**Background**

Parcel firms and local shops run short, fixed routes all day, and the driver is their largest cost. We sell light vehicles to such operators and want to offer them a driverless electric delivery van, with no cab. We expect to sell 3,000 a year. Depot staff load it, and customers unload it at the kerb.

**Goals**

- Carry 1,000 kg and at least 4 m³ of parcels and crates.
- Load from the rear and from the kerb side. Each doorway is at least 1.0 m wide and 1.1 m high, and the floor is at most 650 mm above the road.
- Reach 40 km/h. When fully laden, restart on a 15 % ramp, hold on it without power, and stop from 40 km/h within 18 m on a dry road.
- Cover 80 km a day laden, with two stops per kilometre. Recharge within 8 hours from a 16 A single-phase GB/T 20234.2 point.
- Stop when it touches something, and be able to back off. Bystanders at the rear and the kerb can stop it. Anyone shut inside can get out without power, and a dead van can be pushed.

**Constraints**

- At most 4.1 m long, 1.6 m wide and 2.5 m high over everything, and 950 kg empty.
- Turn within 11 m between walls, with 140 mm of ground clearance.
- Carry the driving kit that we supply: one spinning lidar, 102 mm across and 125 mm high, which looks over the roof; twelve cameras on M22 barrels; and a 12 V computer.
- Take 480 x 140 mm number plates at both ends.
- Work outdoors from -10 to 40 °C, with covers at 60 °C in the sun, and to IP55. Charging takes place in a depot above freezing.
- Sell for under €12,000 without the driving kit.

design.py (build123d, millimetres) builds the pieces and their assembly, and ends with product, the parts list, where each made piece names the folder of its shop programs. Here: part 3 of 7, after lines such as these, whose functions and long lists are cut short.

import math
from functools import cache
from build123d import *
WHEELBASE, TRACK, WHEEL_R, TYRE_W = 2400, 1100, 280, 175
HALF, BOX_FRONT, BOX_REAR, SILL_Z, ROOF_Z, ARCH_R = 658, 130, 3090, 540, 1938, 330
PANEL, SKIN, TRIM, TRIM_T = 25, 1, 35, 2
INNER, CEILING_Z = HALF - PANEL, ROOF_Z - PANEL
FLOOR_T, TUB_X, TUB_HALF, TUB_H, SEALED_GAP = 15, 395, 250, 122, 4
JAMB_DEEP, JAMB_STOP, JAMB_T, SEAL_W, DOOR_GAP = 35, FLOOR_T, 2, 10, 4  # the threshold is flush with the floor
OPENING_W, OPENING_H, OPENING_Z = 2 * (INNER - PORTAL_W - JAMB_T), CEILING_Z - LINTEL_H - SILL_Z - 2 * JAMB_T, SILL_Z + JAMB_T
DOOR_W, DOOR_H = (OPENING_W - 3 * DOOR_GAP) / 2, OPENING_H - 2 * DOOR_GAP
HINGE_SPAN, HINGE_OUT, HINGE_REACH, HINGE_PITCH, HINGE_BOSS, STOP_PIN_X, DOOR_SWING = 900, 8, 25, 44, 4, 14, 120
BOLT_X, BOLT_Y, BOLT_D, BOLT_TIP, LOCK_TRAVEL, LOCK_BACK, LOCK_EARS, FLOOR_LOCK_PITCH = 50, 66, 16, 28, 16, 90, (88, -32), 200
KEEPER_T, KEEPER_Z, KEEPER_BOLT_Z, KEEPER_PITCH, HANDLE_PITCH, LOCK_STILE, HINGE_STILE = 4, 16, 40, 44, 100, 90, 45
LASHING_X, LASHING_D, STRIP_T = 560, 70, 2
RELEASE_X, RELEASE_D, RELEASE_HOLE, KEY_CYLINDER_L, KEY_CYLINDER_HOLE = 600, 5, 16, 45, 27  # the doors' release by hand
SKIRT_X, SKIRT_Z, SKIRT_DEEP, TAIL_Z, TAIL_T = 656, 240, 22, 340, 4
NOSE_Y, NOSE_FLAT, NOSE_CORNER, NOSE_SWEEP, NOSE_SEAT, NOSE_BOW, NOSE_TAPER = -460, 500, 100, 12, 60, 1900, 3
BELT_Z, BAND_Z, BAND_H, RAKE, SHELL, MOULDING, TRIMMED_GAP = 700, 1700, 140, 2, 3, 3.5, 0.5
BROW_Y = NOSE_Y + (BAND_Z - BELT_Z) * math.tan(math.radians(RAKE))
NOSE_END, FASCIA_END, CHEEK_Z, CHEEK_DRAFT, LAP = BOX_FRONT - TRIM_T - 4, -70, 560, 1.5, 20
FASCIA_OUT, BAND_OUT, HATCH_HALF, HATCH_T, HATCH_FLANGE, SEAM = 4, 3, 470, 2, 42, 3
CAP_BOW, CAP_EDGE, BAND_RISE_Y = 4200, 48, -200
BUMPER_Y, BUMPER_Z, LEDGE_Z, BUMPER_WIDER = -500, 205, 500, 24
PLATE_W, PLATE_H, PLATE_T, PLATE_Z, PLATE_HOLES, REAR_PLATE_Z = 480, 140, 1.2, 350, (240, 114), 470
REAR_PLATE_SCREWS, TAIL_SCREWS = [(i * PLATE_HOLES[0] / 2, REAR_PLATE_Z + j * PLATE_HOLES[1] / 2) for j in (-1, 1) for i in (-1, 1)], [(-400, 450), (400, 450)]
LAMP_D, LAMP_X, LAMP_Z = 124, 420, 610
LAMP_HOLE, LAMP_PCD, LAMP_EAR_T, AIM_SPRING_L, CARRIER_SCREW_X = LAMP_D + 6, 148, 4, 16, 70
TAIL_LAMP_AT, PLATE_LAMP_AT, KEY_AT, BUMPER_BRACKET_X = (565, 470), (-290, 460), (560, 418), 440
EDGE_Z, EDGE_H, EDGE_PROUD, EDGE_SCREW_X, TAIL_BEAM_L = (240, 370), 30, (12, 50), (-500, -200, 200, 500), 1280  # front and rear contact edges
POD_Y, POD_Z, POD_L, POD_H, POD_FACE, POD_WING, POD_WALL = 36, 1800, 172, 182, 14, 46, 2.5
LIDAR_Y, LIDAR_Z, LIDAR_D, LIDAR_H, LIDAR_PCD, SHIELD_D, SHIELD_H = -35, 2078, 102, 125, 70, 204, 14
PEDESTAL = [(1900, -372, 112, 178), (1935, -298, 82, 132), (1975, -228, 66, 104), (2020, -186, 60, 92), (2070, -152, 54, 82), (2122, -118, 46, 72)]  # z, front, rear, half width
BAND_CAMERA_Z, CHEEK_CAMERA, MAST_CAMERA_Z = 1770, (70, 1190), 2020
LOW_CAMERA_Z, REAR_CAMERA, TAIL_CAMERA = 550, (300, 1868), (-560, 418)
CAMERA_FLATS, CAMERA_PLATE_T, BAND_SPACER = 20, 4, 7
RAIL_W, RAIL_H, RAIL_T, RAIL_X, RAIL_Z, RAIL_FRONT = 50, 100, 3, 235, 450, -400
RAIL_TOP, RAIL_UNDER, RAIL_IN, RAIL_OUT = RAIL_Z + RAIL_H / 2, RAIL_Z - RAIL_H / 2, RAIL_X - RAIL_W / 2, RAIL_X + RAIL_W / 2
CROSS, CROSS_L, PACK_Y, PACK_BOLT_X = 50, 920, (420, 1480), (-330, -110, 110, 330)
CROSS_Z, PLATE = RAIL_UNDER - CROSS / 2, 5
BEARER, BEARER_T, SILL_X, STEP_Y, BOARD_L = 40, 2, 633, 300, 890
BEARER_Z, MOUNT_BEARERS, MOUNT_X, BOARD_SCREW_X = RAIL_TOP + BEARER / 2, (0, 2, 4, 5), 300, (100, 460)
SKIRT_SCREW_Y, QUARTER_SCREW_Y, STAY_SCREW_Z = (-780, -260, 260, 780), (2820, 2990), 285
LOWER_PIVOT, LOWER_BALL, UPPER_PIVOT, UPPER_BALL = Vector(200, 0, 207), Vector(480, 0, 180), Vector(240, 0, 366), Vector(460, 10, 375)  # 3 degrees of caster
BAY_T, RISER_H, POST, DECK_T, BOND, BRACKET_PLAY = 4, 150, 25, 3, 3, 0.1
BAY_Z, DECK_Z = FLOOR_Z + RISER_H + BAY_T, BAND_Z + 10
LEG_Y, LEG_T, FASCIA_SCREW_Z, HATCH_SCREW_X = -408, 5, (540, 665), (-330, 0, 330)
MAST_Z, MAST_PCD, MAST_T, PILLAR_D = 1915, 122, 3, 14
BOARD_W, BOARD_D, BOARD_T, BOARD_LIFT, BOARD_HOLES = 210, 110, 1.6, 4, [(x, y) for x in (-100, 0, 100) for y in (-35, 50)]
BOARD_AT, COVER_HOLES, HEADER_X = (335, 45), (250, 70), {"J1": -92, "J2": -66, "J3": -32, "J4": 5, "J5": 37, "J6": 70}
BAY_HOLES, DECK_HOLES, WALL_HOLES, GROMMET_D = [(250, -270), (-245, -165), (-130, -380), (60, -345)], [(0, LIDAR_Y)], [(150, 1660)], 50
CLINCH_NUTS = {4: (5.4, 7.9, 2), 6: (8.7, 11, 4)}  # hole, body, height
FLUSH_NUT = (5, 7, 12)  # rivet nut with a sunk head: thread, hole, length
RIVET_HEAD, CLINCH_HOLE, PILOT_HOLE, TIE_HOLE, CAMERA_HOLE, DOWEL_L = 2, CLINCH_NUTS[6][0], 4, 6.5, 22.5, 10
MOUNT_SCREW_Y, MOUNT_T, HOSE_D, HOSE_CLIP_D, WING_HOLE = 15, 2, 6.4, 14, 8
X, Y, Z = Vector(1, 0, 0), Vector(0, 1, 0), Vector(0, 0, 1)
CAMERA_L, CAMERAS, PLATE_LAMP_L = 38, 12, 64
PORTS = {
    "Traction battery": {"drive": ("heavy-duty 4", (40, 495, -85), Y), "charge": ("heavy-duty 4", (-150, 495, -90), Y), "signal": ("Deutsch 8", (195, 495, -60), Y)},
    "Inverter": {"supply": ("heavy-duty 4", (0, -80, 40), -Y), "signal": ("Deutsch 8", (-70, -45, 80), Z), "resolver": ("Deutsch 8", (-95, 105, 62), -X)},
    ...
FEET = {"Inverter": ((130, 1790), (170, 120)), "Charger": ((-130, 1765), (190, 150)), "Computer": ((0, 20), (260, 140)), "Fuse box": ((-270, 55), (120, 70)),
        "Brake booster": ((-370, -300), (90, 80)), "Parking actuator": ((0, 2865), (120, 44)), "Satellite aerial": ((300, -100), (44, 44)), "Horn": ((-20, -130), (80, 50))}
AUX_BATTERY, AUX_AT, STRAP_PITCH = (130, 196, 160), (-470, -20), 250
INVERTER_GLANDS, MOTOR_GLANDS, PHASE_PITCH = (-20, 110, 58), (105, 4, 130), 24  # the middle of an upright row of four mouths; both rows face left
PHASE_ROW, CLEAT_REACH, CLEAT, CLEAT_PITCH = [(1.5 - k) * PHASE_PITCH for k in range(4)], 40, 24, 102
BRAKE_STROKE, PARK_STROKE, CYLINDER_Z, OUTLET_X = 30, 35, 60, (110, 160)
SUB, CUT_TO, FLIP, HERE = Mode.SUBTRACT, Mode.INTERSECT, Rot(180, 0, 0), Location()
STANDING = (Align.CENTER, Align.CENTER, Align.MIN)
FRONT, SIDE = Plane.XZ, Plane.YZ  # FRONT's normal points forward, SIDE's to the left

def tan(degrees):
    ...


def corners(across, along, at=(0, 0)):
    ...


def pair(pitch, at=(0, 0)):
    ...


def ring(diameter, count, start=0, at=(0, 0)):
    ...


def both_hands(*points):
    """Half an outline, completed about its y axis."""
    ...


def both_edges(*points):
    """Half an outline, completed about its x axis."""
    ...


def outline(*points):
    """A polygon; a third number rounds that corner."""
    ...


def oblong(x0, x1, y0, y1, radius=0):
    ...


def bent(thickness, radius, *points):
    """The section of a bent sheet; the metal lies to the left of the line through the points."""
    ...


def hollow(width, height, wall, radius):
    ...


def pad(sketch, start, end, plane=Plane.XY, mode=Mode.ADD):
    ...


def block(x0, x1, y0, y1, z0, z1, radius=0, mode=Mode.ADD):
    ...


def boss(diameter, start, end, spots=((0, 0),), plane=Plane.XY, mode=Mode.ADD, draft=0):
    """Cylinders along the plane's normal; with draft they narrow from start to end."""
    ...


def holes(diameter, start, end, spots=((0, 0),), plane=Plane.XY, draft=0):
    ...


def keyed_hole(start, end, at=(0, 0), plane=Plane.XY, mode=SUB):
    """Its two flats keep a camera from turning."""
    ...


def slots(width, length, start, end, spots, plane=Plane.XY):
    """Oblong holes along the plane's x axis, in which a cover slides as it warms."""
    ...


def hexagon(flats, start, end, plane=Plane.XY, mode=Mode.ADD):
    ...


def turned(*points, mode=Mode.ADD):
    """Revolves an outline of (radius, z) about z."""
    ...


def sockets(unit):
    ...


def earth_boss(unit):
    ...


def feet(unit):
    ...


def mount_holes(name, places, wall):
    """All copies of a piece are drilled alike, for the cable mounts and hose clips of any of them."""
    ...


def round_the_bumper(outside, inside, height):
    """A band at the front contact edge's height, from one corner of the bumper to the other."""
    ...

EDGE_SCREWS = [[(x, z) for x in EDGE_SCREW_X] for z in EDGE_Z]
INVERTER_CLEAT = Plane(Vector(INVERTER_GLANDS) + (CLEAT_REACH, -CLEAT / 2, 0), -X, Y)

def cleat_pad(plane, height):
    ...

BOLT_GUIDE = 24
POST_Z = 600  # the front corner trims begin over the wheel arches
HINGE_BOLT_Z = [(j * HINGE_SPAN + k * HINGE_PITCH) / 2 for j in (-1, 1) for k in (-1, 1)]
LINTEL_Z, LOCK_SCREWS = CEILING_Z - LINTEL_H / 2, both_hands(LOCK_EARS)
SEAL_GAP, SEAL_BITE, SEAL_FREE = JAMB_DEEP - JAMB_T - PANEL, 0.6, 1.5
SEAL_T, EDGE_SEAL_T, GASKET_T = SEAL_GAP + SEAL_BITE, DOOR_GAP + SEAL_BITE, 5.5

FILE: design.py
SEALS = {"Upright seal": (SEAL_GAP, OPENING_H - 2 * (JAMB_STOP - JAMB_T)), "Cross seal": (SEAL_GAP, OPENING_W - 2 * (JAMB_STOP - JAMB_T - SEAL_W)),
         "Meeting seal": (DOOR_GAP, DOOR_H), "Panel seal": (DOOR_GAP, DECK_Z - BAY_Z - 2 * POST - 3)}


def make_seal(name):
    """Hollow, so that a hand shuts a door on it. It is drawn nearly as it sits, squeezed by a third."""
    gap, length = SEALS[name]
    with BuildPart() as seal:
        pad(hollow(SEAL_W, gap + SEAL_BITE, 1.5, 0), -length / 2, length / 2)
    return seal.part


# A leaf lies about its middle, with its hinges toward +x; it is the same either way up
DOOR_X, DOOR_BEND = (DOOR_W + DOOR_GAP) / 2, 1.5
CORE_X, CORE_Y = DOOR_W / 2 - SKIN - DOOR_BEND, DOOR_H / 2 - SKIN - DOOR_BEND
DOOR_HOLES = [*((DOOR_W / 2 + DOOR_GAP / 2 - HINGE_REACH, z) for z in HINGE_BOLT_Z), *both_edges((BOLT_X - DOOR_X, HANDLE_PITCH / 2))]
KEEPER_HOLES = corners(KEEPER_PITCH, OPENING_H - 2 * KEEPER_BOLT_Z, (BOLT_X - DOOR_X, 0))


def make_door_pan():
    """The outer skin, folded up on four edges round the stiles and the core."""
    x, y, relief = DOOR_W / 2, DOOR_H / 2, 6
    with BuildPart() as pan:
        block(-CORE_X, CORE_X, -CORE_Y, CORE_Y, 0, SKIN)
        for half, run, plane in ((x, y, FRONT), (y, x, SIDE)):
            pad(bent(SKIN, DOOR_BEND, (-half, PANEL - SKIN), (-half, 0), (half, 0), (half, PANEL - SKIN)), relief - run, run - relief, plane)
        holes(6.6, 0, SKIN, DOOR_HOLES)
        with Locations(*KEEPER_HOLES):
            Box(6.6, 6.6, SKIN, align=STANDING, mode=SUB)  # for the square necks of the keepers' bolts
    return pan.part


def make_stile(start, end):
    """Bonded between the skins, so that screws clamp through wood and not through foam."""
    with BuildPart() as stile:
        block(start, end, -CORE_Y, CORE_Y, SKIN, PANEL - SKIN)
        holes(7, 0, PANEL, DOOR_HOLES)
        holes(9, 0, PANEL, KEEPER_HOLES)
    return stile.part


def make_lock_stile():
    return make_stile(-CORE_X, LOCK_STILE - CORE_X)


def make_hinge_stile():
    return make_stile(CORE_X - HINGE_STILE, CORE_X)


def make_door_core():
    with BuildPart() as core:
        block(LOCK_STILE - CORE_X, CORE_X - HINGE_STILE, -CORE_Y, CORE_Y, SKIN, PANEL - SKIN)
    return core.part


def make_door_liner():
    with BuildPart() as liner:
        block(-DOOR_W / 2, DOOR_W / 2, -DOOR_H / 2, DOOR_H / 2, PANEL - SKIN, PANEL)
        holes(6.6, 0, PANEL, DOOR_HOLES + KEEPER_HOLES)
    return liner.part


def hinge_holes(side):
    return [(side * HINGE_REACH, k * HINGE_PITCH / 2) for k in (-1, 1)]


def make_hinge_leaf(fixed):
    """The pin is the z axis; the fixed leaf lies toward +x and holds the pin."""
    side = 1 if fixed else -1
    with BuildPart() as hinge:
        pad(oblong(*sorted((side * 8, side * 36)), -35, 35, 4), -HINGE_OUT, 0, FRONT)
        for z0, z1 in ((-35, -15.1), (15.1, 35)) if fixed else ((-15, 15),):
            boss(14, z0, z1)
            block(*sorted((0, side * 14)), 0, 5, z0, z1)
        if fixed:
            holes(6, -DOWEL_L / 2, 0, [(STOP_PIN_X, 0)], FRONT)
        else:  # its heel lands flat on the stop pin
            heel = (Vector(x, -DOWEL_L / 2 - up).rotate(Axis.Z, -DOOR_SWING) for x, up in ((STOP_PIN_X + 5, 4), (STOP_PIN_X + 5, 0), (4, 0)))
            pad(outline((0, 0), (-22, 0), *((p.X, p.Y) for p in heel)), -15, 15)
        boss(6 if fixed else 6.1, -30, 30, mode=Mode.ADD if fixed else SUB)
        boss(12, 0, HINGE_BOSS, hinge_holes(side), FRONT)
        holes(6, -HINGE_OUT, HINGE_BOSS - 1, hinge_holes(side), FRONT)
    return hinge.part


def make_door_handle():
    with BuildPart() as handle:
        half = HANDLE_PITCH / 2 + 7
        pad(bent(14, 6, (0, half), (-36, half), (-36, -half), (0, -half)), -8, 8, SIDE)
        holes(6, 0, 13, [(0, k * HANDLE_PITCH / 2) for k in (-1, 1)], FRONT)
    return handle.part


KEEPER_BOLTS, LOCK_BOLTS = pair(KEEPER_PITCH, (0, KEEPER_BOLT_Z)), pair(2 * BOLT_X, (0, BOLT_Y))


def make_keeper():
    """One at the head and one at the foot of each leaf; z runs from the opening's edge. The bolt bears on the inner edge of its slot."""
    half, edge = KEEPER_PITCH / 2 + 14, BOLT_Y + BOLT_D / 2 + 0.3
    with BuildPart() as keeper:
        pad(bent(KEEPER_T, 4, (PANEL, KEEPER_BOLT_Z + 18), (PANEL, KEEPER_Z), (edge + 10, KEEPER_Z)), -half, half, SIDE)
        fillet(keeper.edges().filter_by(Axis.Z).group_by(Axis.Y)[-1], 8)
        block(-13, 13, edge - BOLT_D - 4, edge, KEEPER_Z, KEEPER_Z + KEEPER_T, 6, SUB)
        holes(6.6, -PANEL - KEEPER_T, -PANEL, KEEPER_BOLTS, FRONT)
    return keeper.part


KEY_CYLINDER_AT, RELEASE_ENDS = [(0, LOCK_EARS[1])], [(84, BOLT_Y, -10), (84, BOLT_Y, -27)]  # on the lock, and on the floor lock


def make_lock():
    """Hangs on the lintel, inside the box; each leaf has a sprung latch of its own in it.
    Its knob, or a key from outside, turns one lever past centre, which draws both latches and, by a cable, the floor bolt. That takes no power."""
    with BuildPart() as lock:
        block(-70, 70, JAMB_DEEP + 2, LOCK_BACK, -40, KEEPER_Z - 3, 3)
        pad(Pos(0, LOCK_EARS[1]) * oblong(-LOCK_EARS[0] - 14, LOCK_EARS[0] + 14, -15, 15, 6), -JAMB_DEEP - 2, -PANEL - RIVET_HEAD, FRONT)
        holes(9, -JAMB_DEEP - 2, -PANEL, LOCK_SCREWS, FRONT)
        for x, y in LOCK_BOLTS:
            block(x - 10.1, x + 10.1, y - 10.1, y + 10.1, -16 - LOCK_TRAVEL, -8, mode=SUB)
        holes(BOLT_D + 0.2, -8, KEEPER_Z, LOCK_BOLTS)
        boss(26, -LOCK_BACK, -LOCK_BACK - 12, [(45, -15)], FRONT)  # release knob, for anyone shut in
        boss(32, -PANEL - RIVET_HEAD, -KEY_CYLINDER_L - 8, KEY_CYLINDER_AT, FRONT)
        holes(22, -PANEL, -KEY_CYLINDER_L - 2, KEY_CYLINDER_AT, FRONT)
        boss(10, -70, -RELEASE_ENDS[0][0], [RELEASE_ENDS[0][1:]], SIDE)  # the cable's adjuster
        sockets("Lock")
    return lock.part


def make_key_cylinder():
    """Passes through the lintel and screws into the lock, on which its shoulder seats."""
    body, seat = KEY_CYLINDER_HOLE / 2 - 0.5, -PANEL - RIVET_HEAD
    with BuildPart() as cylinder:
        turned((0, -KEY_CYLINDER_L), (10, -KEY_CYLINDER_L), (11, 1 - KEY_CYLINDER_L), (11, seat), (body, seat), (body, 0), (17, 0), (16, 4, 1.5), (0, 4))
        block(-1.2, 1.2, -5, 5, -4, 4, mode=SUB)
    return cylinder.part


def make_latch():
    """The keeper runs up its bevel when the leaf is pushed home."""
    r = BOLT_D / 2
    with BuildPart() as latch:
        block(-10, 10, -10, 10, -16, -8)
        boss(BOLT_D, -8, BOLT_TIP)
        pad(outline((r - 1, BOLT_TIP), (-r - 1, BOLT_TIP), (-r - 1, BOLT_TIP - BOLT_D)), -r, r, SIDE, SUB)
    return latch.part


def make_floor_lock():
    """Lies under the floor against the subframe's edge; its guides end flush with the floor. A spring throws the bolt; the actuator or the release cable draws it."""
    with BuildPart() as lock:
        block(-70, 70, BEARER + 5, LOCK_BACK, -38, -JAMB_T, 3)
        block(-FLOOR_LOCK_PITCH / 2 - 10, FLOOR_LOCK_PITCH / 2 + 10, BOLT_Y - 12, BOLT_Y + 12, -JAMB_T - 14, -JAMB_T, 6)
        boss(BOLT_GUIDE, -JAMB_T, FLOOR_T - JAMB_T, LOCK_BOLTS)
        block(-BOLT_X - 10.1, BOLT_X + 10.1, BOLT_Y - 10.1, BOLT_Y + 10.1, -20 - LOCK_TRAVEL, -15, mode=SUB)
        holes(BOLT_D + 0.2, -15, FLOOR_T, LOCK_BOLTS)
        holes(5, -JAMB_T - 12, -JAMB_T, pair(FLOOR_LOCK_PITCH, (0, BOLT_Y)))
        boss(10, 70, RELEASE_ENDS[1][0], [RELEASE_ENDS[1][1:]], SIDE)
        sockets("Floor lock")
    return lock.part


def make_lock_bolt():
    with BuildPart() as bolt:
        block(-BOLT_X - 10, BOLT_X + 10, BOLT_Y - 10, BOLT_Y + 10, -20, -15)
        boss(BOLT_D, -15, BOLT_TIP, LOCK_BOLTS)
        chamfer(bolt.edges().group_by(Axis.Z)[-1], 5)
    return bolt.part


# ---------------------------------------------------------------- nose

def nose_line(front, inset=0, wider=0):
    """The left half of the nose's plan, from the middle of the front rearward."""
    with BuildLine():
        flat = Line((0, front + inset), (NOSE_FLAT + wider, front + inset))
        corner = JernArc(flat @ 1, flat % 1, NOSE_CORNER - inset, 90 - NOSE_SWEEP)
        seat = Line(corner @ 1, corner @ 1 + (corner % 1) * NOSE_SEAT)
        bow = JernArc(seat @ 1, seat % 1, NOSE_BOW - inset, NOSE_SWEEP - NOSE_TAPER)
        taper = Line(bow @ 1, bow @ 1 + (bow % 1) * 300)
    return [flat, corner, seat, bow, taper]


@cache
def nose_plan(front, inset=0, wider=0):
    lines = nose_line(front, inset, wider)
    end = lines[-1] @ 1
    with BuildSketch() as plan:
        make_face([*(line.edge() for line in lines), Edge.make_line(end, (0, end.Y)), Edge.make_line((0, end.Y), lines[0] @ 0)])
        mirror(about=Plane.YZ)
    return plan.sketch


def on_flank(front, inset, y, z):
    """A place on the nose's left flank: z outward, y up."""
    start = nose_line(front, inset)[-1] @ 0
    along = Vector(tan(NOSE_TAPER), 1, 0)
    return Plane(start + along * (y - start.Y) + Z * z, along, along.cross(Z)).location


def raked(z):
    return NOSE_Y + (z - BELT_Z) * tan(RAKE)


def keep_ahead(y):
    split(bisect_by=FRONT.offset(-y))


def wheel_arch(y=0, mode=SUB):
    boss(2 * ARCH_R, -2 * HALF, 2 * HALF, [(y, WHEEL_R)], SIDE, mode)


def nose_body(inset, past=0):
    with BuildPart() as body:
        pad(nose_plan(NOSE_Y, inset), CHEEK_Z - past, BELT_Z)
        lean = Vector(0, tan(RAKE), 1) * (BAND_Z + LAP + past - BELT_Z)
        extrude(Pos(0, 0, BELT_Z) * nose_plan(NOSE_Y, inset), lean.length, dir=lean.normalized())
        keep_ahead(NOSE_END + past)
    return body.part


LAMP_NOTCH = (NOSE_FLAT, BELT_Z - 16)  # behind the fascia


def wing_clips():
    """Where the fascia's left wing is clipped to the cheek: z outward."""
    bow = nose_line(NOSE_Y, -FASCIA_OUT)[3]
    return [Plane(bow @ along + Z * z, bow % along, (bow % along).cross(Z)).location for along, z in ((0.1, 590), (0.7, 665))]


def make_left_cheek():
    with BuildPart() as cheek:
        add(nose_body(0))
        add(nose_body(SHELL, 20), mode=SUB)
        split(bisect_by=Plane((HATCH_HALF + SEAM, NOSE_Y), z_dir=X.rotate(Axis.Z, -CHEEK_DRAFT)))
        wheel_arch()
        pad(oblong(0, LAMP_NOTCH[0], 0, LAMP_NOTCH[1], 3), -NOSE_Y - 10, -NOSE_Y, FRONT, SUB)
        holes(CAMERA_HOLE, -10, 10, plane=Plane(on_flank(raked(CHEEK_CAMERA[1]), 0, *CHEEK_CAMERA)))
        for clip in wing_clips():
            holes(TIE_HOLE, -10, 0, plane=Plane(clip))
    return cheek.part


def make_right_cheek():
    with BuildPart() as cheek:
        add(make_left_cheek())
        mirror(about=SIDE, mode=Mode.REPLACE)
    return cheek.part


def make_cheek_bead(side):
    """Elastic adhesive along the floor, up the hoop post and along the deck. Over 40 K the cheek moves 1.3 at each end of the post, under half the bead's thickness."""
    near, far = HOOP_X - POST / 2, HOOP_X + POST / 2
    with BuildPart() as bead:
        add(nose_body(SHELL))
        add(nose_body(SHELL + BOND, 20), mode=SUB)
        track = outline((near, BAY_UNDER), (HALF, BAY_UNDER), (HALF, BAY_Z), (far, BAY_Z), (far, DECK_Z), (HALF, DECK_Z), (HALF, DECK_TOP), (near, DECK_TOP))
        pad(track, -BOX_FRONT, -NOSE_Y, FRONT, CUT_TO)
        if side < 0:
            mirror(about=SIDE, mode=Mode.REPLACE)
    return bead.part


HATCH_INSET, HOOP_Z = 2, (BAY_Z + DECK_Z) / 2
HATCH = Plane((0, raked(HOOP_Z) + HATCH_INSET, HOOP_Z), X, (0, tan(RAKE), 1))
HATCH_STUDS, HATCH_SCREWS = [(x, raked(BAY_Z) + HATCH_FLANGE - 15) for x in HATCH_SCREW_X], [(x, DECK_Z - HOOP_Z - 32) for x in HATCH_SCREW_X]
HEAD_RAIL = (0, HATCH_T + DOOR_GAP + POST / 2, DECK_Z - HOOP_Z - POST)  # its middle, from the panel's


def make_front_panel():
    """The flat inset cover of the electronics bay. It stands on three studs; with the screws under the band undone, its top springs out and it lifts off."""
    foot, top, relief = BAY_Z + DOOR_GAP, BAND_Z - SEAM, HATCH_T + 5
    with BuildPart() as panel:
        pad(bent(HATCH_T, 3, (raked(top) + HATCH_INSET, top), (raked(foot) + HATCH_INSET, foot), (raked(foot) + HATCH_FLANGE, foot)), relief - HATCH_HALF, HATCH_HALF - relief, SIDE)
        pad(bent(HATCH_T, 3, (-HATCH_HALF, 22), (-HATCH_HALF, 0), (HATCH_HALF, 0), (HATCH_HALF, 22)), foot + relief - HOOP_Z, HEAD_RAIL[2] - POST - 2, HATCH)
        holes(8, foot, foot + HATCH_T, HATCH_STUDS)
        holes(5.5, -HATCH_T, 0, HATCH_SCREWS, Plane(HATCH.location * FORWARD))
    return panel.part


def make_head_rail():
    with BuildPart() as rail:  # between the hoop posts
        pad(hollow(POST, 2 * POST, 2, 0), POST / 2 - HOOP_X, HOOP_X - POST / 2, SIDE)
        holes(FLUSH_NUT[1], 0, POST, [(x, z - HEAD_RAIL[2]) for x, z in HATCH_SCREWS], FRONT)
    return rail.part


def make_panel_gasket():
    with BuildPart() as gasket:  # behind the panel's head and under its foot
        block(SEAM - HATCH_HALF, HATCH_HALF - SEAM, -15, 15, 0, GASKET_T)
        holes(8, 0, GASKET_T, [(x, 0) for x in HATCH_SCREW_X])
    return gasket.part


BEAD_W = BOX_FRONT - TRIM_T - NOSE_END


def make_nose_seam(over_cap):
    """A bead of sealant against the box: over the cap, or up one cheek."""
    belt, brow = (on_flank(front, 0, NOSE_END, 0).position.X for front in (NOSE_Y, BROW_Y))
    top = ROOF_Z + TRIM_T
    with BuildPart() as bead:
        for inset, mode in ((0, Mode.ADD), (8, SUB)):
            if over_cap:
                line = both_hands((brow - inset, CAP_Z), (brow - (top - CAP_Z) * tan(NOSE_TAPER) - inset, top - inset, CAP_EDGE - inset))
            else:
                line = [(0, POST_Z), (belt - inset, POST_Z), (belt - inset, BELT_Z), (brow - inset, BAND_Z), (brow - inset, CAP_Z), (0, CAP_Z)]
            pad(outline(*line), -BEAD_W / 2, BEAD_W / 2, FRONT, mode)
    return bead.part


SPLASH_X, SPLASH_W, SPLASH_T, SPLASH_SCREWS = 460, 240, 2, pair(170, (0, -188))


def make_splash_shield():
    """Stands between a front tyre and the headlamp."""
    under = BAY_Z - BAY_T
    with BuildPart() as shield:
        pad(bent(SPLASH_T, 4, (-165, under), (-210, under), (-345, 505)), -SPLASH_W / 2, SPLASH_W / 2, SIDE)
        holes(5.5, under - SPLASH_T, under, SPLASH_SCREWS)
    return shield.part


def make_bay_floor():
    """Its front lip is the white sill under the front panel."""
    under, lip = BAY_Z - BAY_T, NOSE_Y + 16
    with BuildPart() as floor:
        pad(nose_plan(raked(BAY_Z), SHELL + BOND), under, BAY_Z)
        keep_ahead(NOSE_END)
        block(TRIM - HALF, HALF - TRIM, 0, BOX_FRONT + 4, under, BAY_Z)
        block(-INNER, INNER, BOX_FRONT + 4, STEP_Y + POST, under, BAY_Z)
        block(-HATCH_HALF - 4, HATCH_HALF + 4, NOSE_Y, lip - 4, under, BAY_Z, mode=SUB)
        pad(bent(BAY_T, 5, (lip, BAY_Z), (NOSE_Y, BAY_Z), (NOSE_Y, BAY_Z - 26)), -HATCH_HALF, HATCH_HALF, SIDE)
        holes(GROMMET_D, under, BAY_Z, BAY_HOLES)
        holes(9, under, BAY_Z, pair(2 * RAIL_X, (0, LEG_Y)))
        holes(6.6, under, BAY_Z, feet("Computer") + feet("Fuse box") + feet("Brake booster") + feet("Horn"))
        holes(6, under, BAY_Z, HATCH_STUDS)
        holes(CLINCH_HOLE, under, BAY_Z, STRAP_BOLTS)
        holes(4.2, under, BAY_Z, [(BOARD_AT[0] + x, BOARD_AT[1] + y) for x, y in BOARD_HOLES])
        holes(PILOT_HOLE, under, BAY_Z, corners(*COVER_HOLES, at=BOARD_AT) + both_hands(*((SPLASH_X + x, y) for x, y in SPLASH_SCREWS)))
        mount_holes("Bay floor", [HERE], BAY_T)
    return floor.part


STRAP_BOLTS = [(AUX_AT[0], AUX_AT[1] + k * STRAP_PITCH / 2) for k in (-1, 1)]
HOOP_X, REAR_POST_X = HATCH_HALF + SEAM + 1 + POST / 2, 590


def make_hoop_post(lean):
    """Square tube between the bay floor and the sensor deck; its ends are cut level."""
    half = (DECK_Z - BAY_Z) / 2 / math.cos(math.radians(lean))
    with BuildPart() as post:
        pad(hollow(POST, POST, 2, 0), -half - 5, half + 5)
        rise = POST * tan(lean)
        pad(outline((-POST, -half - rise), (POST, rise - half), (POST, half + rise), (-POST, half - rise)), -POST, POST, SIDE, CUT_TO)
    return post.part


HAND_HOLES = [(0, -300, 240), *both_hands((395, -295, 290), (465, 22, 190))]


def make_sensor_deck():
    top = DECK_Z + DECK_T
    with BuildPart() as deck:
        pad(nose_plan(raked(top), SHELL + BOND), DECK_Z, top)
        keep_ahead(NOSE_END)
        block(TRIM - HALF, HALF - TRIM, 0, BOX_FRONT, DECK_Z, top)
        holes(GROMMET_D, DECK_Z, top, DECK_HOLES)
        holes(6.6, DECK_Z, top, feet("Satellite aerial"))
        for x, y, width in HAND_HOLES:  # to the cameras' nuts and plugs
            block(x - width / 2, x + width / 2, y - 62, y + 62, DECK_Z, top, 40, SUB)
    return deck.part


PILLARS = ring(MAST_PCD, 3, 90, (0, LIDAR_Y))


def make_lidar_bracket():
    with BuildPart() as bracket:
        foot = DECK_Z + DECK_T + MAST_T
        pad(bent(MAST_T, 4, *both_hands((160, foot), (130, foot), (85, MAST_Z))), -LIDAR_Y - 85, 60 - LIDAR_Y, FRONT)
        holes(CLINCH_HOLE, MAST_Z - MAST_T, MAST_Z, PILLARS)
        holes(40, MAST_Z - MAST_T, MAST_Z, [(0, LIDAR_Y)])
    return bracket.part


PILLAR_L = LIDAR_Z - MAST_T - MAST_Z


def make_pillar():
    with BuildPart() as pillar:
        boss(PILLAR_D, 0, PILLAR_L - 20)
        hexagon(PILLAR_D - 2, PILLAR_L - 20, PILLAR_L)
        boss(6, -10, 0)
        holes(6, PILLAR_L - 14, PILLAR_L)
    return pillar.part


MAST_TAB_Y, PEDESTAL_POST_L = -140, 40
PEDESTAL_POSTS = [ring(MAST_PCD, 1, turn, (0, LIDAR_Y))[0] for turn in (60, 120, 270)]


def make_pedestal_post():
    with BuildPart() as post:
        hexagon(7, 0, PEDESTAL_POST_L)
        boss(4, -6, 0)
        holes(4, PEDESTAL_POST_L - 10, PEDESTAL_POST_L)
    return post.part


def make_lidar_plate():
    """Carries the lidar and its pedestal; the tab carries the traffic-light camera."""
    under = LIDAR_Z - MAST_T
    with BuildPart() as plate:
        boss(MAST_PCD + 18, under, LIDAR_Z, [(0, LIDAR_Y)])
        pad(bent(MAST_T, 4, (LIDAR_Y, LIDAR_Z), (MAST_TAB_Y, LIDAR_Z), (MAST_TAB_Y, MAST_CAMERA_Z - 24)), -20, 20, SIDE)
        holes(6.6, under, LIDAR_Z, PILLARS + ring(LIDAR_PCD, 3, 30, (0, LIDAR_Y)))
        holes(CLINCH_NUTS[4][0], under, LIDAR_Z, PEDESTAL_POSTS)
        holes(26, under, LIDAR_Z, [(0, LIDAR_Y)])
        keyed_hole(-MAST_TAB_Y - 5, -MAST_TAB_Y, (0, MAST_CAMERA_Z), FRONT)
    return plate.part


def band_seat():
    seat = nose_line(BROW_Y, -BAND_OUT)[2]
    return Plane(seat @ 0.5 + Z * BAND_CAMERA_Z, seat % 0.5, (seat % 0.5).cross(Z)).location


def make_camera_bracket(z):
    """Stands on the sensor deck; the camera's nut clamps it to the shell in front."""
    with BuildPart() as bracket:
        pad(outline(*both_hands((25, DECK_Z + DECK_T - z), (22, 22, 10))), -CAMERA_PLATE_T, 0)
        keyed_hole(-CAMERA_PLATE_T, 0)
    return bracket.part


def make_cheek_bracket():
    """Reaches from the rear hoop post to the cheek's camera."""
    front, back = raked(CHEEK_CAMERA[1]), BOX_FRONT - POST
    start, corner = (tuple(on_flank(front, SHELL + BRACKET_PLAY, y, 0).position)[:2] for y in (CHEEK_CAMERA[0] - 22, back))
    with BuildPart() as bracket:
        pad(bent(CAMERA_PLATE_T, 5, start, corner, (REAR_POST_X - POST / 2, back)), -22, 22)
        keyed_hole(-10, 0, plane=Plane(on_flank(front, 0, CHEEK_CAMERA[0], 0)))
    return bracket.part


def make_band():
    """Black sheet, bent hot round the brow; its top edge sweeps up to the pods."""
    top, peak = BAND_Z + BAND_H, POD_Z + POD_H / 2
    with BuildPart() as band:
        pad(nose_plan(BROW_Y, -BAND_OUT), BAND_Z, peak)
        pad(nose_plan(BROW_Y, SHELL - BAND_OUT), BAND_Z, peak, mode=SUB)
        pad(outline((NOSE_Y, top), (BAND_RISE_Y, top), (POD_Y - POD_L / 2, peak), (NOSE_Y, peak)), 0, 2 * HALF, SIDE, SUB)
        split(bisect_by=SIDE)
        end = Plane(on_flank(BROW_Y, 0, NOSE_END - 1, BAND_Z))
        split(bisect_by=Plane(end.origin, z_dir=-end.x_dir))
        holes(CAMERA_HOLE, -5, 5, plane=Plane(band_seat()))
        holes(44, -5, 5, plane=Plane(on_flank(BROW_Y, -BAND_OUT, POD_Y, BAND_CAMERA_Z + 15)))
        mirror(about=SIDE)
        holes(CAMERA_HOLE, -BROW_Y - 5, 10 - BROW_Y, [(0, BAND_CAMERA_Z)], FRONT)
    return band.part


def pod_body(inset):
    """A low plinth with a wing above the camera and a lip below it."""
    def tier(x0, x1, y0, y1, z, radius):
        return Pos(0, 0, z - inset) * oblong(x0 + inset, x1 - inset, y0 + inset, y1 - inset, radius - inset)

    x, y = POD_L / 2, POD_H / 2
    with BuildPart() as body:
        loft([tier(-x, x, -y, y, 0, 10), tier(14 - x, x - 3, 3 - y, y - 3, POD_FACE, 8)])
        loft([tier(6 - x, x - 4, y - 62, y - 4, 1, 9), tier(-20, x - 8, y - 32, y - 16, POD_WING, 6)])
        loft([tier(6 - x, x - 4, 4 - y, 34 - y, 1, 9), tier(-45, x - 8, 8 - y, 22 - y, 26, 6)])
    return body.part


POD_CAMERA = (0, BAND_CAMERA_Z + 15 - POD_Z)


def pod_room():
    with BuildPart() as room:
        add(pod_body(POD_WALL))
        boss(CAMERA_HOLE, 0, POD_FACE + 1, [POD_CAMERA])
    return room.part


def make_left_pod():
    with BuildPart() as pod:
        add(pod_body(0))
        add(pod_room(), mode=SUB)
    return pod.part


def make_right_pod():
    with BuildPart() as pod:
        add(make_left_pod())
        mirror(about=SIDE, mode=Mode.REPLACE)
    return pod.part


CAP_Z, PILLAR_HOLE, CAP_HOLE = BAND_Z + BAND_H - LAP, 20, 40


def roof_bow(inset, mode):
    boss(2 * (CAP_BOW - inset), -2 * HALF, 2 * HALF, [(BOX_FRONT, ROOF_Z + TRIM_T - CAP_BOW)], SIDE, mode)


def cap_body(inset, past=0):
    with BuildPart() as body:
        loft([Pos(0, 0, z) * nose_plan(BROW_Y, inset + (z - CAP_Z) * tan(NOSE_TAPER)) for z in (CAP_Z - past, ROOF_Z + 20)], ruled=True)
        keep_ahead(NOSE_END + 60)
        roof_bow(inset, CUT_TO)
        crown = body.faces().sort_by(Axis.Z)[-1]
        fillet([e for e in crown.edges() if e.center().Y < NOSE_END + 59], CAP_EDGE - inset)
        keep_ahead(NOSE_END + past)
    return body.part


def make_roof_cap():
    with BuildPart() as cap:
        add(cap_body(0))
        add(cap_body(SHELL, 20), mode=SUB)
        holes(PILLAR_HOLE, CAP_Z, LIDAR_Z, PILLARS)
        holes(CAP_HOLE, CAP_Z, LIDAR_Z, DECK_HOLES)
    return cap.part


def oval(z, front, rear, half, inset):
    with BuildSketch() as sketch:
        Ellipse((rear - front) / 2 - inset, half - inset, rotation=90)
    return Pos(0, (front + rear) / 2, z - inset) * sketch.sketch


def pedestal_body(inset):
    with BuildPart() as body:
        loft([oval(*row, inset) for row in PEDESTAL])
        fillet(body.edges().sort_by(Axis.Z)[-1], 14 - inset)
    return body.part


def pedestal_room():
    top = PEDESTAL[-1][0]
    with BuildPart() as room:
        add(pedestal_body(POD_WALL))
        roof_bow(-1, Mode.ADD)
        holes(9.5, top - 1, LIDAR_Z + PEDESTAL_POST_L, PEDESTAL_POSTS, draft=2)
        boss(4.6, LIDAR_Z + PEDESTAL_POST_L, top + 1, PEDESTAL_POSTS, draft=1)
        boss(LIDAR_D + 5, LIDAR_Z, LIDAR_Z + LIDAR_H, [(0, LIDAR_Y)], draft=1)
    return room.part


def pedestal_window():
    with BuildPart() as window:
        extrude(FRONT.offset(440) * oblong(-40, 40, MAST_CAMERA_Z - 23, MAST_CAMERA_Z + 23, 12), 300, dir=Y, taper=1)
    return window.part


def make_pedestal():
    with BuildPart() as pedestal:
        add(pedestal_body(0))
        add([pedestal_room(), pedestal_window()], mode=SUB)
    return pedestal.part


SHIELD_T = 3

def shield_body(inset=0):
    r, low, top = SHIELD_D / 2 - inset, SHIELD_T - SHIELD_H, SHIELD_T - inset
    with BuildPart() as body:
        turned((0, low), (r, low), (r - 2, top, 6 - inset), (0, top))
    return body.part


def make_lidar_shield():
    with BuildPart() as shield:
        add(shield_body())
        add(shield_body(SHIELD_T), mode=SUB)
        holes(4.5, 0, SHIELD_T, ring(LIDAR_PCD, 3, 30))
    return shield.part


FASCIA_Y, FASCIA_Z = NOSE_Y - FASCIA_OUT, LEDGE_Z - 18
LAMPS = pair(2 * LAMP_X, (0, LAMP_Z))
AIM_SCREWS = ring(LAMP_PCD, 3, 30)
FASCIA_SCREWS = [spot for z in FASCIA_SCREW_Z for spot in pair(2 * RAIL_X, (0, z))] + pair(2 * (LAMP_X + CARRIER_SCREW_X), (0, FASCIA_SCREW_Z[0]))


def make_lamp_carrier():
    """Stands on the front beam. A headlamp looks through it, on three sprung screws that aim it; it also takes the fascia's outer screw."""
    web = NOSE_Y + 10
    with BuildPart() as carrier:
        pad(bent(LEG_T, 10, (web, LAMP_Z + 78), (web, RAIL_TOP), (RAIL_FRONT - 6, RAIL_TOP)), -85, 85, SIDE)
        fillet(carrier.edges().filter_by(Axis.Y).group_by(Axis.Z)[-1], 30)
        holes(LAMP_HOLE, -web - LEG_T, -web, [(0, LAMP_Z)], FRONT)
        holes(5, -web - LEG_T, -web, [(x, LAMP_Z + z) for x, z in AIM_SCREWS] + pair(2 * CARRIER_SCREW_X, (0, FASCIA_SCREW_Z[0])), FRONT)
    return carrier.part


def wedge(front, low, top, draft, inset=0):
    """The side view of a moulding that draws off forward."""
    run = 600
    return outline((front - 5, low + inset), (front + run, low + inset - run * tan(draft)), (front + run, top - inset + run * tan(draft)), (front - 5, top - inset))


def fascia_body():
    with BuildPart() as body:
        pad(nose_plan(NOSE_Y, -FASCIA_OUT), FASCIA_Z - 50, BELT_Z + 50)
        pad(wedge(FASCIA_Y, FASCIA_Z, BELT_Z - 4, 0.7), -2 * HALF, 2 * HALF, SIDE, CUT_TO)
        keep_ahead(FASCIA_END)
    return body.part


def fascia_room():
    with BuildPart() as room:
        pad(nose_plan(NOSE_Y, MOULDING - FASCIA_OUT), FASCIA_Z - 50, BELT_Z + 50)
        wheel_arch(mode=Mode.ADD)
        back = -FASCIA_Y - MOULDING
        holes(11, back, -NOSE_Y - 10, FASCIA_SCREWS, FRONT, draft=1)
        boss(5.8, -NOSE_Y - 10, 1 - FASCIA_Y, FASCIA_SCREWS, FRONT, draft=1)
        boss(LAMP_HOLE, back, 1 - FASCIA_Y, LAMPS, FRONT, draft=2)
        keyed_hole(back, 1 - FASCIA_Y, (0, LOW_CAMERA_Z), FRONT, Mode.ADD)
    return room.part


def make_fascia():
    with BuildPart() as fascia:
        add(fascia_body())
        add(fascia_room(), mode=SUB)
        for clip in both(*wing_clips()):
            holes(WING_HOLE, -FASCIA_OUT, 1, plane=Plane(clip))
    return fascia.part


BUMPER_END = -240
BUMPER_SCREWS = corners(2 * BUMPER_BRACKET_X, PLATE_HOLES[1], (0, PLATE_Z))


def edge_socket(end):
    return PORTS[f"{end} contact edge"]["loop"][1][::2]


def bumper_body(inset=0, past=0):
    with BuildPart() as body:
        pad(nose_plan(BUMPER_Y, inset, BUMPER_WIDER), BUMPER_Z - 50, LEDGE_Z + 50)
        pad(wedge(BUMPER_Y, BUMPER_Z, LEDGE_Z - 5, 1, inset), -2 * HALF, 2 * HALF, SIDE, CUT_TO)
        keep_ahead(BUMPER_END + 100)
        fillet([e for e in body.edges() if e.bounding_box().size.Z < 50 and e.center().Y < BUMPER_END + 99], 14 - inset)
        keep_ahead(BUMPER_END + past)
    return body.part


def bumper_room():
    with BuildPart() as room:
        add(bumper_body(MOULDING, 60))
        pad(nose_plan(NOSE_Y, -FASCIA_OUT - 0.3), BUMPER_Z - 50, LEDGE_Z + 50)  # the ledge ends at the fascia
        wheel_arch(mode=Mode.ADD)
        back = -BUMPER_Y - MOULDING
        boss(5.8, back, 1 - BUMPER_Y, corners(*PLATE_HOLES, at=(0, PLATE_Z)) + BUMPER_SCREWS + EDGE_SCREWS[0], FRONT, draft=2)
        boss(26, back, 1 - BUMPER_Y, [edge_socket("Front")], FRONT, draft=2)
    return room.part


def make_bumper():
    with BuildPart() as bumper:
        add(bumper_body())
        add(bumper_room(), mode=SUB)
    return bumper.part


def make_number_plate():
    with BuildPart() as plate:
        block(-PLATE_W / 2, PLATE_W / 2, -PLATE_H / 2, PLATE_H / 2, 0, PLATE_T, 10)
        holes(5.5, 0, PLATE_T, corners(*PLATE_HOLES))
    return plate.part


def skirt_body(inset, past=0):
    """A shallow pan between the arches: x along the van, y up from the road, z outward from its face."""
    deep, draft, top = SKIRT_DEEP + past, 5, SILL_Z - TRIMMED_GAP + past
    with BuildPart() as body:
        pad(outline((SKIRT_Z + inset, -inset), (top, -inset), (top, -deep), (SKIRT_Z + inset - (deep - inset) * tan(draft), -deep)), 100 - WHEELBASE / 2, WHEELBASE / 2 - 100, SIDE)
        holes(2 * (ARCH_R + inset), 0, -deep, pair(WHEELBASE, (0, WHEEL_R)), draft=draft)
        fillet([e for e in body.edges() if e.bounding_box().size.Z > 10 and e.center().Y < WHEEL_R], 20 - inset)
        fillet([e for e in body.edges().group_by(Axis.Z)[-1] if e.center().Y < SILL_Z - 1], 12 - inset)
    return body.part


SKIRT_SCREWS = [(y, z) for y in SKIRT_SCREW_Y for z in (BEARER_Z, STAY_SCREW_Z)]
INLET_AT, INLET_D, INLET_FLANGE, INLET_SCREWS = (-560, 420), 64, 92, corners(72, 72)  # GB/T 20234.2 vehicle inlet
INLET_DRILL, INLET_DRILLED = 50, corners(22, 22, INLET_AT)


def make_left_skirt():
    with BuildPart() as skirt:
        add(skirt_body(0))
        add(skirt_body(SHELL, 10), mode=SUB)
        slots(6, 17, -SHELL, 0, SKIRT_SCREWS)
    return skirt.part


def make_right_skirt():
    with BuildPart() as skirt:
        add(make_left_skirt())
        holes(INLET_DRILL, -SHELL, 0, INLET_DRILLED)  # four overlapping holes under the inlet's flange
        holes(5.5, -SHELL, 0, INLET_SCREWS, Plane(INLET_AT))
    return skirt.part


def make_inlet_bracket():
    """Hangs from the sill behind the skirt, and takes the pull of the charging plug."""
    with BuildPart() as bracket:
        pad(outline(*both_hands((50, -50, 10), (70, RAIL_TOP - INLET_AT[1]))), -PLATE, 0)
        holes(INLET_D + 1, -PLATE, 0)
        holes(5, -PLATE, 0, INLET_SCREWS)
    return bracket.part


TAIL_LAMPS, TAIL_LAMP_PITCH = pair(2 * TAIL_LAMP_AT[0], (0, TAIL_LAMP_AT[1])), 90


def make_rear_bumper():
    """One black sheet, bent hot round both rear corners."""
    x, arch = SILL_X + BEARER / 2 + TAIL_T, WHEELBASE + ARCH_R
    with BuildPart() as bumper:
        pad(bent(TAIL_T, 10, (x, WHEELBASE + 100), (x, BOX_REAR), (-x, BOX_REAR), (-x, WHEELBASE + 100)), SKIRT_Z, SILL_Z)
        pad(outline((arch, SKIRT_Z), (BOX_REAR - 25, TAIL_Z), (BOX_REAR, TAIL_Z), (BOX_REAR, SKIRT_Z)), -x, x, SIDE, SUB)
        wheel_arch(WHEELBASE)
        holes(5.5, -x, x, [(y, SILL_Z - BEARER / 2) for y in QUARTER_SCREW_Y], SIDE)
        keyed_hole(-BOX_REAR, TAIL_T - BOX_REAR, TAIL_CAMERA, FRONT)
        for diameter, spots in ((5.5, TAIL_SCREWS + REAR_PLATE_SCREWS + EDGE_SCREWS[1]), (34, TAIL_LAMPS), (CAMERA_HOLE, [KEY_AT, PLATE_LAMP_AT]),
                                (6.6, [spot for lamp in TAIL_LAMPS for spot in pair(TAIL_LAMP_PITCH, lamp)]), (25, [edge_socket("Rear")])):
            holes(diameter, -BOX_REAR, TAIL_T - BOX_REAR, spots, FRONT)
    return bumper.part


# ---------------------------------------------------------------- electric units

def finned_case(unit, width, depth, height, fins=()):
    block(-width / 2, width / 2, -depth / 2, depth / 2, 0, height, 8)
    if fins:
        count, pitch, length, rows = fins
        with Locations(*((x, y, height - 14) for x, y in rows)), GridLocations(pitch, 0, count, 1):
            Box(0.6 * pitch, length, 14, align=STANDING, mode=SUB)
    holes(6, 0, 12, corners(*FEET[unit][1]))
    sockets(unit)


PACK_FLANGE = 8


def make_traction_battery():
    """Its flanges lie under z = 0."""
    half = (PACK_Y[1] - PACK_Y[0]) / 2
    with BuildPart() as pack:
        block(-420, 420, 35 - half, half - 35, -150, 0, 30)
        block(-405, 405, 50 - half, half - 50, 0, 40, 30)
        block(-380, 380, -half - 20, half + 20, -PACK_FLANGE, 0, 10)
        holes(11, -PACK_FLANGE, 0, [(x, k * half) for x in PACK_BOLT_X for k in (-1, 1)])
        block(-450, -420, 330, 410, -100, -40, 6)  # service disconnect
        sockets("Traction battery")
        earth_boss("Traction battery")
    return pack.part


def make_inverter():
    with BuildPart() as inverter:
        finned_case("Inverter", 200, 160, 80, (9, 14, 75, [(25, -32)]))
        x, y, z = INVERTER_GLANDS
        block(x - 75, x - 15, y - 35, y + 16, z - 54, z + 54, 5)  # sealed terminal box; its lid closes the interlock loop
        boss(22, x - 15, x, [(y, z + up) for up in PHASE_ROW], SIDE)  # cable glands
        cleat_pad(INVERTER_CLEAT, 20)
        earth_boss("Inverter")
    return inverter.part


def make_charger():
    with BuildPart() as charger:
        finned_case("Charger", 220, 190, 85, (14, 14, 95, [(0, 38)]))
        earth_boss("Charger")
    return charger.part


def make_computer():
    with BuildPart() as computer:
        finned_case("Computer", 300, 180, 80, (14, 20, 64, [(0, -52), (0, 52)]))
    return computer.part


def make_fuse_box():
    with BuildPart() as box:
        finned_case("Fuse box", 150, 100, 60)
    return box.part


AUX_POSTS, STRAP_SUNK = [(42, -70), (42, 70)], 6


def make_auxiliary_battery():
    width, depth, height = AUX_BATTERY
    with BuildPart() as battery:
        block(-width / 2, width / 2, -depth / 2, depth / 2, 0, height, 6)
        block(-20.1, 20.1, -depth, depth, height - STRAP_SUNK, height, mode=SUB)
        fillet(battery.edges().filter_by(Axis.X).group_by(Axis.Z)[1], 2.5)
        boss(16, height, height + 8, AUX_POSTS)
    return battery.part


def make_battery_strap():
    _, depth, height = AUX_BATTERY
    with BuildPart() as strap:
        pad(bent(STRIP_T, 2, *reversed(both_hands((STRAP_PITCH / 2 + 14, 0), (depth / 2, 0), (depth / 2, height - STRAP_SUNK)))), -20, 20, SIDE)
        holes(6.6, 0, 2, [(0, k * STRAP_PITCH / 2) for k in (-1, 1)])
    return strap.part


def make_brake_booster():
    """Motor, ball screw and controller behind a tandem master cylinder with its reservoir, pressure sensor and anti-lock valves."""
    with BuildPart() as booster:
        block(-105, 60, -55, 55, 0, 110, 12)
        boss(72, -95, 40, [(0, 138)], SIDE)
        boss(44, 60, 185, [(0, CYLINDER_Z)], SIDE)
        boss(18, CYLINDER_Z, 105, [(x, 0) for x in OUTLET_X])
        block(80, 185, -35, 35, 105, 160, 14)
        boss(42, 160, 176, [(132, 0)])
        block(85, 185, 15, 70, 44, 105, 6)  # two-channel anti-lock modulator
        boss(18, 0, 30, [(x, CYLINDER_Z) for x in OUTLET_X], FRONT)
        holes(22.3, -20, 100 + BRAKE_STROKE, [(0, CYLINDER_Z)], SIDE)
        holes(3, 100, OUTLET_X[1] + 2, [(0, CYLINDER_Z)], SIDE)
        holes(2.5, 0, 30, [(x, CYLINDER_Z) for x in OUTLET_X], FRONT)
        holes(6, 0, 12, corners(*FEET["Brake booster"][1]))
        sockets("Brake booster")
    return booster.part


def make_brake_plunger():
    with BuildPart() as plunger:
        boss(22.2, -20, 100, [(0, CYLINDER_Z)], SIDE)
    return plunger.part


def make_parking_actuator():
    """A spring pulls the cables. The motor winds it back, and a magnet holds it only while the RUN line is live."""
    with BuildPart() as actuator:
        block(-85, 85, -35, 35, -60, 0, 8)
        boss(20, -105, 105, [(0, -35)], SIDE)
        boss(64, -80, 80, [(0, -78)], SIDE)  # the spring's can
        release = Plane((0, 0, -78), X, Y)  # the wheel brace winds the spring off here, from under the tail, so that the van can be pushed without power
        boss(30, 20, 40, plane=release)
        hexagon(19, 40, 58, release)
        holes(16.1, -60, 25 + PARK_STROKE, [(0, -35)], SIDE)
        holes(4, -105, 105, [(0, -35)], SIDE)
        holes(6, -12, 0, corners(*FEET["Parking actuator"][1]))
        sockets("Parking actuator")
    return actuator.part


def make_parking_puller():
    with BuildPart() as puller:
        boss(16, -60, 25, [(0, -35)], SIDE)
    return puller.part


def make_controller_board():
    with BuildPart() as pcb:
        block(-BOARD_W / 2, BOARD_W / 2, -BOARD_D / 2, BOARD_D / 2, 0, BOARD_T)
        holes(3.2, 0, BOARD_T, BOARD_HOLES)
        pegs = [peg for ref in list(HEADER_X)[1:] for peg in pair(1.5 * len(PINS[ref]) - 7.3, (HEADER_X[ref], 4.6 - BOARD_D / 2))]
        holes(3, 0, BOARD_T, [(HEADER_X["J1"], 6.6 - BOARD_D / 2), *pegs])  # for the pegs of the Mini-Fit and Micro-Fit headers
    return pcb.part


COVER_H = 36


def cover_body():
    x, y = BOARD_W / 2 + 7, BOARD_D / 2 + 7
    with BuildPart() as body:
        loft([oblong(-x, x, -y, y, 7), Pos(0, 0, COVER_H) * oblong(1.5 - x, x - 1.5, 1.5 - y, y - 1.5, 5.5)])
        fillet(body.edges().group_by(Axis.Z)[-1], 4)
        block(-COVER_HOLES[0] / 2 - 9, COVER_HOLES[0] / 2 + 9, -45, 45, 0, POD_WALL, 6)
    return body.part


def cover_room():
    x, y = BOARD_W / 2 + 7 - POD_WALL, BOARD_D / 2 + 7 - POD_WALL
    with BuildPart() as room:
        loft([oblong(-x, x, -y, y, 4.5), Pos(0, 0, COVER_H - POD_WALL) * oblong(1.4 - x, x - 1.4, 1.4 - y, y - 1.4, 3)])
        fillet(room.edges().group_by(Axis.Z)[-1], 1.5)
        pad(outline(*both_hands((x - 5, 0), (x - 7, 22, 3))), y - 10, y + 10, FRONT)  # mouth for the plugs
        boss(5.5, 0, POD_WALL, corners(*COVER_HOLES))
    return room.part


def make_controller_cover():
    with BuildPart() as cover:
        add(cover_body())
        add(cover_room(), mode=SUB)
    return cover.part


def make_camera():
    """A sealed module on an M22 barrel; its flange seats on z = 0."""
    with BuildPart() as camera:
        turned((0, -CAMERA_L), (11, -CAMERA_L), (11, 0), (19, 0), (17, 6), (10, 7), (9, 5), (6, 8, 5), (0, 8.5))
        for side in (-1, 1):
            block(-11, 11, side * CAMERA_FLATS / 2, side * 12, -CAMERA_L, 0, mode=SUB)
        sockets("Camera")
    return camera.part


def make_stop_button():
    with BuildPart() as button:
        turned((0, -CAMERA_L), (11, -CAMERA_L), (11, 0), (15, 0), (15, 11), (10, 11), (10, 20), (20, 20), (20, 36, 7), (0, 39))
        sockets("Stop button")
    return button.part


def make_key_switch():
    with BuildPart() as switch:
        turned((0, -CAMERA_L), (11, -CAMERA_L), (11, 0), (15, 0), (14, 9, 2), (0, 9))
        block(-1.2, 1.2, -5, 5, 2, 9, mode=SUB)
        sockets("Key switch")
    return switch.part


def make_plate_lamp():
    with BuildPart() as lamp:
        pad(outline((-18, 0), (18, 0), (10, 28, 8), (-18, 28, 3)), -35, 35, FRONT)
        boss(22, -PLATE_LAMP_L, 0)
        sockets("Plate lamp")
    return lamp.part


def make_horn():
    with BuildPart() as horn:
        block(-55, 55, -45, 45, -55, 0, 12)
        holes(76, -55, -30, draft=45)
        holes(6, -12, 0, corners(*FEET["Horn"][1]))
        sockets("Horn")
    return horn.part


def make_lidar():
    r = LIDAR_D / 2
    with BuildPart() as lidar:
        turned((0, 0), (r, 0), (r, 48), (r - 2, 50), (r - 2, LIDAR_H - 10), (r, LIDAR_H - 8), (r, LIDAR_H), (0, LIDAR_H))
        holes(6, 0, 12, ring(LIDAR_PCD, 3, 30))
        holes(4, LIDAR_H - 9, LIDAR_H, ring(LIDAR_PCD, 3, 30))
        sockets("Lidar")
    return lidar.part


def make_satellite_aerial():
    with BuildPart() as aerial:
        block(-45, 45, -45, 45, 0, 32, 25)
        fillet(aerial.edges().group_by(Axis.Z)[-1], 10)
        holes(6, 0, 12, corners(*FEET["Satellite aerial"][1]))
        sockets("Satellite aerial")
    return aerial.part


LAMP_EAR = FASCIA_OUT + 10 + LEG_T + AIM_SPRING_L


def make_headlamp():
    """Projector in a black bowl; z = 0 is the fascia's face. A turn of its lowest screw tilts the beam by 0.7 %, and 3 mm each way by 2.7 %."""
    r = LAMP_D / 2
    with BuildPart() as lamp:
        turned((0, -50), (35, -50), (r, -28), (r, -4), (r - 18, -4), (r - 18, 2), (32, -3), (18, 6, 25), (0, 6))
        with Locations((0, 0, -LAMP_EAR - LAMP_EAR_T)), PolarLocations(LAMP_PCD / 2 - 13, 3, 30):
            Box(42, 18, LAMP_EAR_T, align=STANDING)
        holes(5.3, -LAMP_EAR - LAMP_EAR_T, -LAMP_EAR, AIM_SCREWS)
        sockets("Headlamp")
    return lamp.part


def make_lamp_ring():
    r = LAMP_D / 2
    with BuildPart() as light:
        turned((r - 18, -4), (r, -4), (r, 5, 4), (r - 18, 5, 3))
    return light.part


def make_tail_lamp():
    with BuildPart() as lamp:
        block(-65, 65, -28, 28, 0, 18, 20)
        fillet(lamp.edges().group_by(Axis.Z)[-1], 6)
        holes(6, 0, 12, pair(TAIL_LAMP_PITCH))
        sockets("Tail lamp")
    return lamp.part


EDGE_RAIL_T = 3


def contact_edge_rail(end, k, face, out):
    """The tab that carries the socket, and the holes for the screws."""
    x, z = edge_socket(end)
    pad(oblong(x - 16, x + 16, EDGE_Z[k], z + 16, 6), -face, -face + out * EDGE_RAIL_T, FRONT)
    holes(5.5, -face, -face + out * EDGE_RAIL_T, EDGE_SCREWS[k], FRONT)
    holes(11, -face + out * EDGE_RAIL_T, -face + out * EDGE_PROUD[k], EDGE_SCREWS[k], FRONT)
    sockets(f"{end} contact edge")


def make_front_contact_edge():
    """Wraps both corners, across the paths of the tyres."""
    with BuildPart() as edge:
        add(round_the_bumper(-EDGE_PROUD[0], 0, EDGE_H))
        contact_edge_rail("Front", 0, BUMPER_Y, 1)
    return edge.part


def make_rear_contact_edge():
    """Stands further out than handles, lamps and stop button."""
    with BuildPart() as edge:
        pad(Pos(BOX_REAR, EDGE_Z[1]) * outline(*both_edges((0, EDGE_H / 2), (EDGE_PROUD[1], 11, 9))), -TAIL_BEAM_L / 2, TAIL_BEAM_L / 2, SIDE)
        contact_edge_rail("Rear", 1, BOX_REAR, -1)
    return edge.part


def make_card_reader():
    with BuildPart() as reader:
        block(-42, 42, -33, 33, 0, 8, 12)
        chamfer(reader.edges().group_by(Axis.Z)[-1], 3)
        boss(31, -PANEL, 0)
        sockets("Card reader")
    return reader.part


def make_charge_inlet():
    with BuildPart() as inlet:
        turned((0, -60), (INLET_D / 2, -60), (INLET_D / 2, 0), (37, 0), (37, 16, 4), (0, 16))  # its cap is shut
        pad(oblong(*(-INLET_FLANGE / 2, INLET_FLANGE / 2) * 2, 8), 0, 4)
        holes(5.5, 0, 4, INLET_SCREWS)
        sockets("Charge inlet")
    return inlet.part


# ---------------------------------------------------------------- places

PLACES = {}


def copies(name, piece, places):
    PLACES[name] = places
    return [place * piece for place in places]


def frame(origin, x, z):
    return Plane(origin, x, z).location


def facing(origin, way):
    """z along the way; y stays up where the way is level."""
    return frame(origin, X if abs(way.Z) > 0.5 else Z.cross(way), way)


def towards(start, end):
    way = (end - start).normalized()
    return frame(start, Y.cross(way), way)


def mirrored(point, side=-1):
    return Vector(side * point.X, point.Y, point.Z)


def both(*left):
    """The places on the left side, then their opposites on the right."""
    return [*left, *(frame(mirrored(p.origin), mirrored(p.x_dir), mirrored(p.z_dir)) for p in map(Plane, left))]


def over(places, spots=((0, 0),), z=0, turn=HERE):
    """A pattern on each of the places."""
    return [place * Pos(x, y, z) * turn for place in places for x, y in spots]


def within(places, *inner):
    return [place * one for place in places for one in inner]


def ends_of(places, reach):
    return within(places, Pos(0, 0, reach), Pos(0, 0, -reach) * FLIP)


def edge_frame(origin, x, y):
    return frame(origin, x, x.cross(y))


SIDES = (("left", 1), ("right", -1))
FORWARD, REARWARD = Rot(90, 0, 0), Rot(-90, 0, 0)
PIVOTS = both(facing(LOWER_PIVOT, Y), facing(UPPER_PIVOT, Y))
SLEEVES = [place * Rot(0, 0, 0 if k % 2 else 180) for k, place in enumerate(PIVOTS)]  # the lower nipples face outward, the upper ones inward
